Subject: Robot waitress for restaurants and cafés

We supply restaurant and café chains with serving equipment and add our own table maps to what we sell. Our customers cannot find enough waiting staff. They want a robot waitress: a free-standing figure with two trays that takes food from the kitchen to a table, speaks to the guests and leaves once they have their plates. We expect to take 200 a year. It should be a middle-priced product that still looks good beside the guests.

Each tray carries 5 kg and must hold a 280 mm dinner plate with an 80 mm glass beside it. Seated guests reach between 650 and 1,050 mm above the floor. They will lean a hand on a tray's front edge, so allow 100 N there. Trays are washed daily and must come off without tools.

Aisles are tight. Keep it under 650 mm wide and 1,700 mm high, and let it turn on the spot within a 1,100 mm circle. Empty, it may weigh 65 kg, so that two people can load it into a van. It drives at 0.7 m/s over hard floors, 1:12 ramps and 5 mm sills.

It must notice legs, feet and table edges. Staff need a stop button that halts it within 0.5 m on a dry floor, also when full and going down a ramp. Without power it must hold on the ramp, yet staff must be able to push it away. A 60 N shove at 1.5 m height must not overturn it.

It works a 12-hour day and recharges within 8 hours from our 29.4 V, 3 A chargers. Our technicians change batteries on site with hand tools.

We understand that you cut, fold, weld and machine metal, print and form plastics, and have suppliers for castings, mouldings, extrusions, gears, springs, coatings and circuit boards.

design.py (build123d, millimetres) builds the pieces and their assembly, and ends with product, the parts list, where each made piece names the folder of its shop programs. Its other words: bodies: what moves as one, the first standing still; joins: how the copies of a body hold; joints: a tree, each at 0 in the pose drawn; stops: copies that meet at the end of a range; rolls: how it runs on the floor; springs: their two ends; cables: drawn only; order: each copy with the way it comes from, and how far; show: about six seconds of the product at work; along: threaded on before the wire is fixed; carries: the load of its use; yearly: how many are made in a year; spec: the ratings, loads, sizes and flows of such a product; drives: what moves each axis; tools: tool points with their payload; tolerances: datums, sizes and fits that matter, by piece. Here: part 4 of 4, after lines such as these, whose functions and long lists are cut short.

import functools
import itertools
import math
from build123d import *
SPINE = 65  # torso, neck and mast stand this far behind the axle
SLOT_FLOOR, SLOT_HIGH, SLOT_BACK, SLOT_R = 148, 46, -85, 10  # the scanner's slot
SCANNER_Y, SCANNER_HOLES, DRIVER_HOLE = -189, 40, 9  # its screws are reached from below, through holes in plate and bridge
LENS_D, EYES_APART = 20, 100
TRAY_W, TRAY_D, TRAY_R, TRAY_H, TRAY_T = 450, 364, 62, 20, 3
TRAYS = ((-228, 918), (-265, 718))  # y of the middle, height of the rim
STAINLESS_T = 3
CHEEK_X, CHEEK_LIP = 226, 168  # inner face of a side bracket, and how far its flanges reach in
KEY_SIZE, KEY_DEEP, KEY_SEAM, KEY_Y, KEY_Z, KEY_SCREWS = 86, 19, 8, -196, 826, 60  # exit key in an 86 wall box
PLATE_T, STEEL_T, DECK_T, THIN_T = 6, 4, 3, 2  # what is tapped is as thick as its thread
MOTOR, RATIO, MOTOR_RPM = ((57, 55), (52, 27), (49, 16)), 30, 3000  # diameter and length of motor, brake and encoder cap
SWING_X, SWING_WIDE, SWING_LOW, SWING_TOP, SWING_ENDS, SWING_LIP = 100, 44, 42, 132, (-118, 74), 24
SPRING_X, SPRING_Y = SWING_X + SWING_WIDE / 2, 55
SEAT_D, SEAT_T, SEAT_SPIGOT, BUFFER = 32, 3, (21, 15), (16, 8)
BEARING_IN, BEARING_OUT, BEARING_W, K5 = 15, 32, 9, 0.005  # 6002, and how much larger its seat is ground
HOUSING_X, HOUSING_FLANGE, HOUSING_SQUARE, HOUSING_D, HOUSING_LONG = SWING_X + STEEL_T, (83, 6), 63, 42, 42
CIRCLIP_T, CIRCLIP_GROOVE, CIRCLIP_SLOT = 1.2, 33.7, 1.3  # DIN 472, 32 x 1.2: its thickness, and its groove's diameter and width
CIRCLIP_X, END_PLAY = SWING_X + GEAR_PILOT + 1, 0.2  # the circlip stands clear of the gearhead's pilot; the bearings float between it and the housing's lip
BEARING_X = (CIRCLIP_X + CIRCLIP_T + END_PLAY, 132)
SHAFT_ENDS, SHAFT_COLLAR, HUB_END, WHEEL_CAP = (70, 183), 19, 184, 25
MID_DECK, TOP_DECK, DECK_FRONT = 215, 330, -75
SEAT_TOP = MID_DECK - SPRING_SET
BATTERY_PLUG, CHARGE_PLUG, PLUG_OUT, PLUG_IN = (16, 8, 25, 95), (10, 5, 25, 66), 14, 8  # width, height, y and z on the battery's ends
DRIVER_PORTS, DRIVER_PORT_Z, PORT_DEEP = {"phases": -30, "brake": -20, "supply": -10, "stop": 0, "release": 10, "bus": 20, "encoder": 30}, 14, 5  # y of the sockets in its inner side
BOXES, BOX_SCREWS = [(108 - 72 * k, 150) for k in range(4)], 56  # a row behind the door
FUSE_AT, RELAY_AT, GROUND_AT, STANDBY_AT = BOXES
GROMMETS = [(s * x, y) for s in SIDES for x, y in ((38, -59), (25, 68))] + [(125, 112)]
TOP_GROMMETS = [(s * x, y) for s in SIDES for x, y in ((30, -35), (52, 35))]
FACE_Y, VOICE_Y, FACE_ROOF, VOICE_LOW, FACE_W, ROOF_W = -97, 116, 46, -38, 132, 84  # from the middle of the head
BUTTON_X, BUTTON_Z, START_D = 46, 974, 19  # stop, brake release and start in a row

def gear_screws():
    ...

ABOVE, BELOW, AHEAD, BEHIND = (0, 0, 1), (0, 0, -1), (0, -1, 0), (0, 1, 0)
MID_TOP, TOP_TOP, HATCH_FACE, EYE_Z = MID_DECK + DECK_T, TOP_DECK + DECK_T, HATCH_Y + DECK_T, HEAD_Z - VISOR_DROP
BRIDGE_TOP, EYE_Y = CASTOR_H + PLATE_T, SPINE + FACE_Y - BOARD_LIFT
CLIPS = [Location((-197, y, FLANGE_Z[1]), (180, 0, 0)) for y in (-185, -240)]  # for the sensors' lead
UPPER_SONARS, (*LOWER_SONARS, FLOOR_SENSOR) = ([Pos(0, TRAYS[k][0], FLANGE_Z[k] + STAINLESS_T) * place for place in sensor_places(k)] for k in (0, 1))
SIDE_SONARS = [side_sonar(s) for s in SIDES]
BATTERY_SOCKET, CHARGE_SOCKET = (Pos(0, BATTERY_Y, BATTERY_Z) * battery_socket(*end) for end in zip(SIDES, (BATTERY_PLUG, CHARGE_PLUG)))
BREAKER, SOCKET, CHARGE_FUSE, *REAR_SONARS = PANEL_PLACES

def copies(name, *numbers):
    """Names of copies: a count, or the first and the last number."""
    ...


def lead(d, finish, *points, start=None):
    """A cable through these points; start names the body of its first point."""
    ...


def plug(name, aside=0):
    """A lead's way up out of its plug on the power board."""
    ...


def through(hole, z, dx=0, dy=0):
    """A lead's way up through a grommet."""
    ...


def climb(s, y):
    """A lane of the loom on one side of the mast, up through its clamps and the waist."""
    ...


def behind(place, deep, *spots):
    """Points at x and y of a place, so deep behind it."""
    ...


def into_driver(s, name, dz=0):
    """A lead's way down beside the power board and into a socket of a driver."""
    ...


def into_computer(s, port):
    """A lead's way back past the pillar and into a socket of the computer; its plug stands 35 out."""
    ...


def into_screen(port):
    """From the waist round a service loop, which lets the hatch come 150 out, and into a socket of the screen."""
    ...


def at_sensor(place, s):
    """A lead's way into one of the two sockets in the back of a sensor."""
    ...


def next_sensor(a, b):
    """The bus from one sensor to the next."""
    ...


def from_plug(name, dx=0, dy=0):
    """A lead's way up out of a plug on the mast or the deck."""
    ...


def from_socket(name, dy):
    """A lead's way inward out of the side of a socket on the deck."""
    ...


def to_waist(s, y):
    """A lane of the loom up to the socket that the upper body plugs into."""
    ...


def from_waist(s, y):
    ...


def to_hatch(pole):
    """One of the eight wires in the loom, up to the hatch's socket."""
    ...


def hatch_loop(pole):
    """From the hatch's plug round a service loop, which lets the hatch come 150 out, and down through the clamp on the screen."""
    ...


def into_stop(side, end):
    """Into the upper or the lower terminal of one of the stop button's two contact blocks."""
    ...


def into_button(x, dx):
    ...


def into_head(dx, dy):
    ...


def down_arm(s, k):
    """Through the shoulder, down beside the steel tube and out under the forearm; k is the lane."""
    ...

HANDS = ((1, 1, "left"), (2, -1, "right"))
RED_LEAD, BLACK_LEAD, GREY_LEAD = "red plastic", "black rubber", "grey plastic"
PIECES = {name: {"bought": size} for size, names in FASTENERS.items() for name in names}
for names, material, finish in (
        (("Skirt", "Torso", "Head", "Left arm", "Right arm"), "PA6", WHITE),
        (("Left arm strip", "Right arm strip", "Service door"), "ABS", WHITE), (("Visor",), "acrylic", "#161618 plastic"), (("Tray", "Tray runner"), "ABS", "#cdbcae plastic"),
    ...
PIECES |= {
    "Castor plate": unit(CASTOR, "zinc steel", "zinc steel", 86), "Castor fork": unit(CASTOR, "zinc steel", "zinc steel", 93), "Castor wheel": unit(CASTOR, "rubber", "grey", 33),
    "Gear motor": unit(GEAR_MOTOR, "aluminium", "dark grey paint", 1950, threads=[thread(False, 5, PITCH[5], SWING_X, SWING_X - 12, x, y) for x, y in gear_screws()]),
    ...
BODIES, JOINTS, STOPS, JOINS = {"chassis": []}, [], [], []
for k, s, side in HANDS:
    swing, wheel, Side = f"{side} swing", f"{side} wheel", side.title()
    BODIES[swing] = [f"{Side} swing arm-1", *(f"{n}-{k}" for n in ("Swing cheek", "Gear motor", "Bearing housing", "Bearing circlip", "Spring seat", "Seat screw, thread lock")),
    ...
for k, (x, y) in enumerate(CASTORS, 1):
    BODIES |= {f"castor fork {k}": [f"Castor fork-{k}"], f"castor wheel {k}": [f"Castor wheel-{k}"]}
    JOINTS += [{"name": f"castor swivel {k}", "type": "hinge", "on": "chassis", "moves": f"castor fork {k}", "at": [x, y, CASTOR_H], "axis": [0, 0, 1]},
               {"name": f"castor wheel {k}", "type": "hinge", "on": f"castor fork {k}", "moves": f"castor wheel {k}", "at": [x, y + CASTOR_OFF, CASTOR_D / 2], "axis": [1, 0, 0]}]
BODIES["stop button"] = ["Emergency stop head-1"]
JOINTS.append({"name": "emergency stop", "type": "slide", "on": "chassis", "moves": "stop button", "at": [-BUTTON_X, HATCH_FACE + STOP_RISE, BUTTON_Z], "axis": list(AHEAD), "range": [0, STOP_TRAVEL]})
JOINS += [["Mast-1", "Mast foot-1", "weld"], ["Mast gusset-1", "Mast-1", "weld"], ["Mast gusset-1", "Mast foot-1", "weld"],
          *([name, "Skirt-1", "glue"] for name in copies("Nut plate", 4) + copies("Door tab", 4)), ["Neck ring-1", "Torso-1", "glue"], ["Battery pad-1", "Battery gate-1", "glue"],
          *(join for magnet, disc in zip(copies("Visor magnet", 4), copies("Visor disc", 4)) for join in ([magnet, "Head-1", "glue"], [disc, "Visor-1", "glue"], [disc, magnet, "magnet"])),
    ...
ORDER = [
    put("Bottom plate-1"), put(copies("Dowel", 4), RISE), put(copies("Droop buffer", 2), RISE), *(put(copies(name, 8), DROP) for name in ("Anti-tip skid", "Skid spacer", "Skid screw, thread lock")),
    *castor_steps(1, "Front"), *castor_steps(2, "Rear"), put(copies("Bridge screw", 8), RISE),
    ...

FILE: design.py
# Rails, all from the 24 V 20 Ah battery through its plug, the 20 A fuse and the main breaker; their return is the ground block, which is bonded to the frame:
#   motor 24 V, 2 x 7 A peak: motor relay > each driver (2.5 mm2) > its motor's phases (3 x 1 mm2) and its brake's coil (0.15 A); Hall sensors and encoder > the same
#     driver; drivers > computer by CAN
#   logic 24 V, 1 A: the relay's input terminal > power board J1 (3 A fuse) > computer (J3), touch screen (J4), the relay's coil (J2)
#   12 V, 0.3 A, from the board's U1: its controller A1, both eye boards (J7), the exit keys (J9, J10), and on one serial bus the six ultrasonic sensors and the floor
#     sensor under the trays (J8) and the two ultrasonic sensors in the back (J11)
#   5 V, 0.01 A, from the controller's regulator: the start button (J6)
#   USB 5 V, 0.7 A, from the computer: laser scanner and camera; its amplifier drives the loudspeaker
#   stop: one NC contact of the button opens the drivers' quick-stop inputs, and they brake, still on the battery, at 0.6 m/s2: 1.2 s and 0.41 m from 0.7 m/s. The other
#     (J5) lies in series with the relay's coil: the relay drops out 1.5 s later, which cuts both drives and lets the spring brakes close. They also close when
#     the supply fails. The board reads the relay's output back (J2), and the start button asks for a restart
#   brake release 24 V, 0.3 A: the standby battery, which the logic rail keeps charged > the blue button, as long as it is held > both drivers' forced-release inputs > the
#     brakes' coils. It works for an hour with the stop button pressed, the breaker off, or the main battery flat or out; about 25 N then pushes the robot along
#   charge 29.4 V, 3 A: socket > 5 A fuse > the battery's own protection board; the socket's third pin > the computer, which then blocks driving
# Half a metre ahead of anything it sees, the robot is down to 0.2 m/s.
# The robot turns on the spot; it backs only at 0.15 m/s, over floor that it has just crossed. A bump shows as a following error, on which the drivers stop.
# Behind the hatch the leads part at three plugs, and at the screen's own two:
#   left waist, 9 poles: 1 to 5 the camera's USB and its shield, 6 to 8 the left key
#   right waist, 12 poles: 1 and 2 the eyes, 3 and 4 the loudspeaker, 5 to 8 the sensors' bus, 9 to 11 the right key
#   hatch, 8 poles: 1 and 2 the quick stop, 3 and 4 the relay's coil, 5 and 6 the brake release, 7 and 8 the start button; when it is out, the robot is stopped
# Behind the door the skirt's leads part at the breaker's XT90, the charge lead's XT30, the scanner's USB plug and the skirt's plug (1 to 4 the rear sensors, 5 the third pin)
LEFT_POWER, LEFT_SIGNAL, RIGHT_POWER, RIGHT_SIGNAL, LEFT_BATTERY = GROMMETS
LEFT_LOOM, LEFT_DATA, RIGHT_LOOM, RIGHT_DATA = TOP_GROMMETS
BOX_FRONT, BOX_BACK = RELAY_AT[1] - 16, RELAY_AT[1] + 16
pole = lambda socket, x: [*behind(socket, -PLUG_OUT, (x, 0)), *behind(socket, -PLUG_OUT - 6, (x, 0))]
front_of = lambda box, dx, z: [(box[0] + dx, BOX_FRONT - out, z) for out in (14, 0)]
back_of = lambda box, dx, z: [(box[0] + dx, BOX_BACK + out, z) for out in (8, 0)]
CABLES = [
    lead(4, RED_LEAD, *pole(BATTERY_SOCKET, -4), (134, 146, 174), (130, 120, 184), *through(LEFT_BATTERY, MID_DECK, 0, 3), (122, 118, 256), (115, 136, 268), (112, 150, 256), (112, 150, 246)),
    lead(4, BLACK_LEAD, *pole(BATTERY_SOCKET, 4), (140, 150, 170), (134, 116, 178), *through(LEFT_BATTERY, MID_DECK, 0, -3), (100, 104, 272), (-14, 100, 282), (-46, 106, 256), *front_of(GROUND_AT, -14, 240)),
    lead(4, RED_LEAD, *from_socket("Breaker", 5), (108, 100, 232), *front_of(FUSE_AT, -6, 234)),
    lead(4, RED_LEAD, *from_socket("Breaker", -5), (100, 92, 236), (66, 102, 242), *front_of(RELAY_AT, 14, 246)),
    lead(4, RED_LEAD, *from_plug("Breaker", 0, 5), (158, 116, 282), (174, 150, 244), (170, 172, 196), *behind(BREAKER, 26, (2.5, -35), (2.5, -6))),
    lead(4, RED_LEAD, *from_plug("Breaker", 0, -5), (162, 114, 290), (180, 152, 248), (176, 176, 198), *behind(BREAKER, 20, (-2.5, -35), (-2.5, -6))),
    lead(2, RED_LEAD, *back_of(RELAY_AT, -14, 254)[::-1], (6, 182, 254), (-76, 182, 254), *back_of(STANDBY_AT, 14, 254)),
    lead(2, BLACK_LEAD, *back_of(GROUND_AT, -14, 240)[::-1], (-72, 184, 240), *back_of(STANDBY_AT, 14, 240)),
    lead(3, RED_LEAD, *behind(SOCKET, 16, (0, -6.5), (0, -14)), *behind(CHARGE_FUSE, 16, (0, 14), (0, 6.5))),
    lead(3, RED_LEAD, *behind(CHARGE_FUSE, 34, (6.5, 0), (16, 0)), (-132, 178, 139), *pole(CHARGE_SOCKET, 2.5)[::-1]),
    lead(3, BLACK_LEAD, *behind(SOCKET, 16, (6.5, 0), (22, 0)), (-142, 186, 112), (-136, 168, 136), *pole(CHARGE_SOCKET, -2.5)[::-1]),
    lead(3, GREY_LEAD, *behind(SOCKET, 20, (0, 0)), *behind(SOCKET, 36, (0, 0)), (-164, 150, 130), (-178, 144, 240), (-162, 114, 284), *from_plug("Skirt", 0, 3)[::-1]),
    lead(3, GREY_LEAD, *from_socket("Skirt", 3), (-120, 100, 250), (-138, 128, 300), (-130, 160, 338), *into_computer(-1, 4)[2:]),
    lead(3, RED_LEAD, *plug("supply", 2), (-20, 70, 272), (18, 104, 256), *front_of(RELAY_AT, -12, 252)),
    lead(3, BLACK_LEAD, *plug("supply", -2), (-36, 70, 268), *front_of(GROUND_AT, 0, 240)),
    lead(3, GREY_LEAD, *plug("relay"), (8, 70, 270), (34, 102, 256), *front_of(RELAY_AT, 2, 252)),
    lead(4, GREY_LEAD, *plug("computer"), *through(LEFT_DATA, TOP_DECK, -4, 1), (66, 40, 366), *into_computer(1, 0)),
    lead(3, BLACK_LEAD, *plug("usb"), *through(LEFT_DATA, TOP_DECK, 1, -4), (70, 34, 368), *into_computer(1, 2)),
    # The scanner's lead comes down with the skirt, and is led over the decks through the door
    lead(3, BLACK_LEAD, (0, SCANNER_Y, SLOT_FLOOR), (0, SCANNER_Y, 130), (0, -160, 112), (0, -95, 118), (0, -68, 150), (0, -70, 190), (0, -80, 212), (-12, -86, 260), (-50, -84, 345),
         (-84, -30, 376), *into_computer(-1, 1)),
    lead(4, GREY_LEAD, *plug("screen"), *through(LEFT_LOOM, TOP_DECK, 0, 4), *climb(1, 80), *into_screen(0)),
    lead(4, BLACK_LEAD, *into_computer(1, 1)[::-1], (56, 62, 420), *climb(1, 75), *into_screen(1)),
    lead(2, RED_LEAD, *into_driver(-1, "stop", 3)[::-1], (-58, 10, 296), *through(RIGHT_DATA, TOP_DECK, -4, -2), *to_hatch(0)),
    lead(2, BLACK_LEAD, *into_driver(-1, "stop", 0.5)[::-1], (-55, 8, 296), *through(RIGHT_DATA, TOP_DECK, -1.5, -4.5), *to_hatch(1)),
    lead(3, GREY_LEAD, *into_driver(-1, "stop", -2.5)[::-1], (-40, -18, 280), (40, -18, 280), *into_driver(1, "stop")),
    lead(2, RED_LEAD, *plug("stop", -1.25), *through(RIGHT_LOOM, TOP_DECK, -5.5, -1), *to_hatch(2)),
    lead(2, BLACK_LEAD, *plug("stop", 1.25), *through(RIGHT_LOOM, TOP_DECK, -3.5, 1), *to_hatch(3)),
    lead(2, RED_LEAD, *front_of(STANDBY_AT, 12, 262)[::-1], (-58, 96, 286), (-50, 54, 300), *through(RIGHT_DATA, TOP_DECK, 2, 3), *to_hatch(4)),
    lead(2, BLACK_LEAD, *into_driver(-1, "release", 2)[::-1], (-52, 4, 296), *through(RIGHT_DATA, TOP_DECK, 2, -2), *to_hatch(5)),
    lead(2, BLACK_LEAD, *into_driver(-1, "release", -2)[::-1], (-40, -26, 286), (40, -10, 286), *into_driver(1, "release")),
    *(lead(2, finish, *plug("start", k), *through(RIGHT_LOOM, TOP_DECK, k, 4), *to_hatch(n)) for n, k, finish in ((6, -1.25, RED_LEAD), (7, 1.25, BLACK_LEAD))),
    *(lead(2, (RED_LEAD, BLACK_LEAD)[n % 2], *hatch_loop(n), *end) for n, end in enumerate(
        [into_stop(-1, -1), into_stop(-1, 1), into_stop(1, 1), into_stop(1, -1), *(into_button(x, dx) for x in (0, BUTTON_X) for dx in (-2, 2))])),
    lead(3, "green plastic", (GROUND_AT[0], BOX_BACK, 232), (GROUND_AT[0] - 8, BOX_BACK + 12, 232), (GROUND_AT[0] - BOX_SCREWS / 2, BOX_BACK + 4, 228), (GROUND_AT[0] - BOX_SCREWS / 2, GROUND_AT[1], MID_TOP + THIN_T)),
    lead(3, GREY_LEAD, *plug("eyes"), *through(RIGHT_LOOM, TOP_DECK, 4, 0), *to_waist(-1, 58)),
    lead(3, GREY_LEAD, *from_waist(-1, 58), *into_head(-6, -4), (-30, 25, EYE_Z), (-EYES_APART / 2, -15, EYE_Z + 2.5), (-EYES_APART / 2, EYE_Y, EYE_Z + 2.5)),
    lead(3, GREY_LEAD, (-EYES_APART / 2, EYE_Y, EYE_Z - 2.5), (-EYES_APART / 2, -22, EYE_Z - 2.5), (0, 2, EYE_Z - 16), (EYES_APART / 2, -22, EYE_Z + 2.5), (EYES_APART / 2, EYE_Y, EYE_Z + 2.5)),
    lead(3, BLACK_LEAD, *into_computer(1, 3)[::-1], (56, 56, 424), *to_waist(1, 62)),
    lead(3, BLACK_LEAD, *from_waist(1, 62), (28, 42, 1050), *into_head(6, -4), (2, 30, EYE_Z - 8), (0, -15, EYE_Z), (0, SPINE + FACE_Y, EYE_Z)),
    lead(3, BLACK_LEAD, *into_computer(-1, 3)[::-1], (-56, 56, 424), *to_waist(-1, 62)),
    lead(3, BLACK_LEAD, *from_waist(-1, 62), (-26, 42, 1050), *into_head(0, 5), (0, 100, 1390), (0, SPINE + VOICE_Y - 44, 1426), (0, SPINE + VOICE_Y - 14, 1423)),
    lead(3, GREY_LEAD, *plug("sonar"), *through(RIGHT_LOOM, TOP_DECK, 0, -4), *to_waist(-1, 54)),
    lead(3, GREY_LEAD, *from_waist(-1, 54), *down_arm(-1, 4), (-214, -150, 812), (-223, -160, 785), (-223, -160, 750), (-226, -122, 728), (-228, -110, 712), (-214, -112, 686), (-199, -140, 684),
         *(spot for place in CLIPS for spot in behind(place, -4, (0, -14), (0, 14))), (-182, -278, 682), *at_sensor(SIDE_SONARS[1], -1)),
    *(lead(3, GREY_LEAD, *next_sensor(a, b)) for a, b in itertools.pairwise([SIDE_SONARS[1], LOWER_SONARS[1], FLOOR_SENSOR, LOWER_SONARS[0], SIDE_SONARS[0]])),
    lead(3, GREY_LEAD, *from_waist(-1, 52), *down_arm(-1, 2), (-162, -152, 824), (-142, -180, 868), (-118, -214, 886), (-102, -266, 886), *at_sensor(UPPER_SONARS[1], -1)),
    lead(3, GREY_LEAD, *next_sensor(UPPER_SONARS[1], UPPER_SONARS[0])),
    lead(3, GREY_LEAD, *plug("rear sonar"), (-44, 20, 290), (-98, 52, 280), (-112, 76, 244), *from_socket("Skirt", -3)[::-1]),
    lead(3, GREY_LEAD, *from_plug("Skirt", 0, -3), (-156, 104, 320), (-136, 130, 400), (-84, 148, 450), *behind(REAR_SONARS[1], 32, (-2, 0)), *behind(REAR_SONARS[1], 20, (-2, 0))),
    lead(3, GREY_LEAD, *behind(REAR_SONARS[1], 20, (2, 0)), *behind(REAR_SONARS[1], 30, (2, 0)), (0, 150, 464), *behind(REAR_SONARS[0], 30, (0, 0)), *behind(REAR_SONARS[0], 20, (0, 0))),
]
for k, s, side in HANDS:
    power, signal, loom, data = (LEFT_POWER, LEFT_SIGNAL, LEFT_LOOM, LEFT_DATA) if s > 0 else (RIGHT_POWER, RIGHT_SIGNAL, RIGHT_LOOM, RIGHT_DATA)
    phases, brake, supply, bus, encoder = (into_driver(s, name) for name in ("phases", "brake", "supply", "bus", "encoder"))
    over = lambda way, x, dy, rise: (s * x, way[0][1] + dy, way[0][2] + rise)
    CABLES += [
        # The motor's leads stay behind the deck's front edge, clear of the scanner's slot as the skirt comes down
        lead(6, BLACK_LEAD, (s * 38, -11, 171), (s * 38, -36, 174), *through(power, MID_DECK), (s * 44, -52, 258), *([] if s > 0 else [(-52, -10, 268)]), *phases, start=f"{side} swing"),
        lead(4, GREY_LEAD, (s * 38, 11, 169), (s * 32, 45, 172), *through(signal, MID_DECK, 0, 3), (s * 34, 56, 262), over(encoder, 52, 12, 18), *encoder, start=f"{side} swing"),
        lead(3, GREY_LEAD, (s * 38, 11, 175), (s * 32, 42, 178), *through(signal, MID_DECK, 0, -3), (s * 32, 50, 258), over(brake, 52, 12, 16), *brake, start=f"{side} swing"),
        lead(4, RED_LEAD, *front_of(RELAY_AT, 8 * s - 6, 228)[::-1], (18 + 26 * s, 92, 246), (s * 44, 62, 268), over(supply, 54, 16, 22), *into_driver(s, "supply", 2.2)),
        lead(4, BLACK_LEAD, *front_of(GROUND_AT, 4 + 10 * s, 230)[::-1], (18 * s - 24, 94, 250), (s * 44, 62, 276), over(supply, 52, 18, 26), *into_driver(s, "supply", -2.2)),
        lead(3, GREY_LEAD, *bus[::-1], (s * 58, 20, 292), *through(data, TOP_DECK, s * 3, 3), (s * 72, 42, 364), *into_computer(s, 4 if s > 0 else 0)),
        lead(3, GREY_LEAD, *plug(f"{side} key"), *through(loom, TOP_DECK), *to_waist(s, 49)),
        lead(3, GREY_LEAD, *from_waist(s, 49), *down_arm(s, 0), (s * 196, -170, 812), (s * 214, KEY_Y, KEY_Z - 1), (s * (CHEEK_X + STAINLESS_T + PORT_DEEP), KEY_Y, KEY_Z))]

WHEEL_SPEED = MOTOR_RPM / RATIO * 6  # degrees a second: 0.78 m/s
product = {
    "name": "Restaurant food delivery waiter robot",
    "yearly": 200,
    "pieces": PIECES,
    "bodies": BODIES,
    "joins": JOINS,
    "joints": JOINTS,
    "stops": STOPS,
    "springs": [{"copy": f"Wheel spring-{k}", "from": [f"{side} swing", [s * SPRING_X, SPRING_Y, SWING_TOP + SEAT_T]], "to": ["chassis", [s * SPRING_X, SPRING_Y, SEAT_TOP - SEAT_T]]} for k, s, side in HANDS],
    "rolls": {"along": list(AHEAD), "wheels": [[f"{side} wheel", f"Tyre-{k}"] for k, s, side in HANDS] + [[f"castor wheel {k}", f"Castor wheel-{k}"] for k in range(1, 5)]},
    # 60 W at 3000 rpm is 0.19 N m; times 30 and 75% it is 4.3 N m at the wheel. The brake holds 3 N m there, and a 1:12 ramp asks 2 with full trays
    "drives": [{"joint": f"{side} wheel", "by": [f"Gear motor-{k}", f"Gear motor output-{k}"], "rated": 4.3, "peak": 8, "speed": WHEEL_SPEED, "brake": True} for k, s, side in HANDS],
    "tools": [{"on": f"Tray-{k}", "at": [0, y, z - TRAY_H + TRAY_T], "payload_kg": 5} for k, (y, z) in enumerate(TRAYS, 1)],
    "carries": [{"on": [tray], "newtons": 50} for tray in copies("Tray", 2)],
    "cables": CABLES,
    "order": ORDER,
    "show": [{"light": True, "seconds": 0.5}, {"move": {"roll": 600}, "seconds": 2.2}, {"light": True, "seconds": 1}, {"move": {"roll": 1200}, "seconds": 2.2}],
    "tolerances": {
        # The housing's groove and lip and the shaft's collar set the end play of the wheel bearings
        "Bearing housing": {"datums": [[HOUSING_D / 2, 0, 0], [BEARING_OUT / 2, 0, HOUSING_LONG / 2], [*gear_screws()[0], HOUSING_FLANGE[1] / 2]],
                            "features": [{"at": [BEARING_OUT / 2 + 0.4, 0, CIRCLIP_X - HOUSING_X], "place": 0.05},
                                         {"at": [CIRCLIP_GROOVE / 2, 0, CIRCLIP_X + CIRCLIP_SLOT / 2 - HOUSING_X], "size": "H12"},
                                         {"at": [BEARING_OUT / 2 - 1.5, 0, BEARING_X[1] + BEARING_W - HOUSING_X], "place": 0.05}]},
        "Wheel shaft": {"datums": [[SHAFT_COLLAR / 2 - 1, 0, BEARING_X[1]], [BEARING_IN / 2, 0, BEARING_X[1] + BEARING_W / 2]],
                        "features": [{"at": [SHAFT_COLLAR / 2 - 1, 0, BEARING_X[0] + BEARING_W], "place": 0.05}]},
        "together": [["Pivot clevis", "Bottom plate"], ["Shoulder end", "Arm block"]]},
    "spec": {"grams": 50000, "size": [552, None, 1533], "volts": 24, "watts": 40, "run_hours": 12},
}
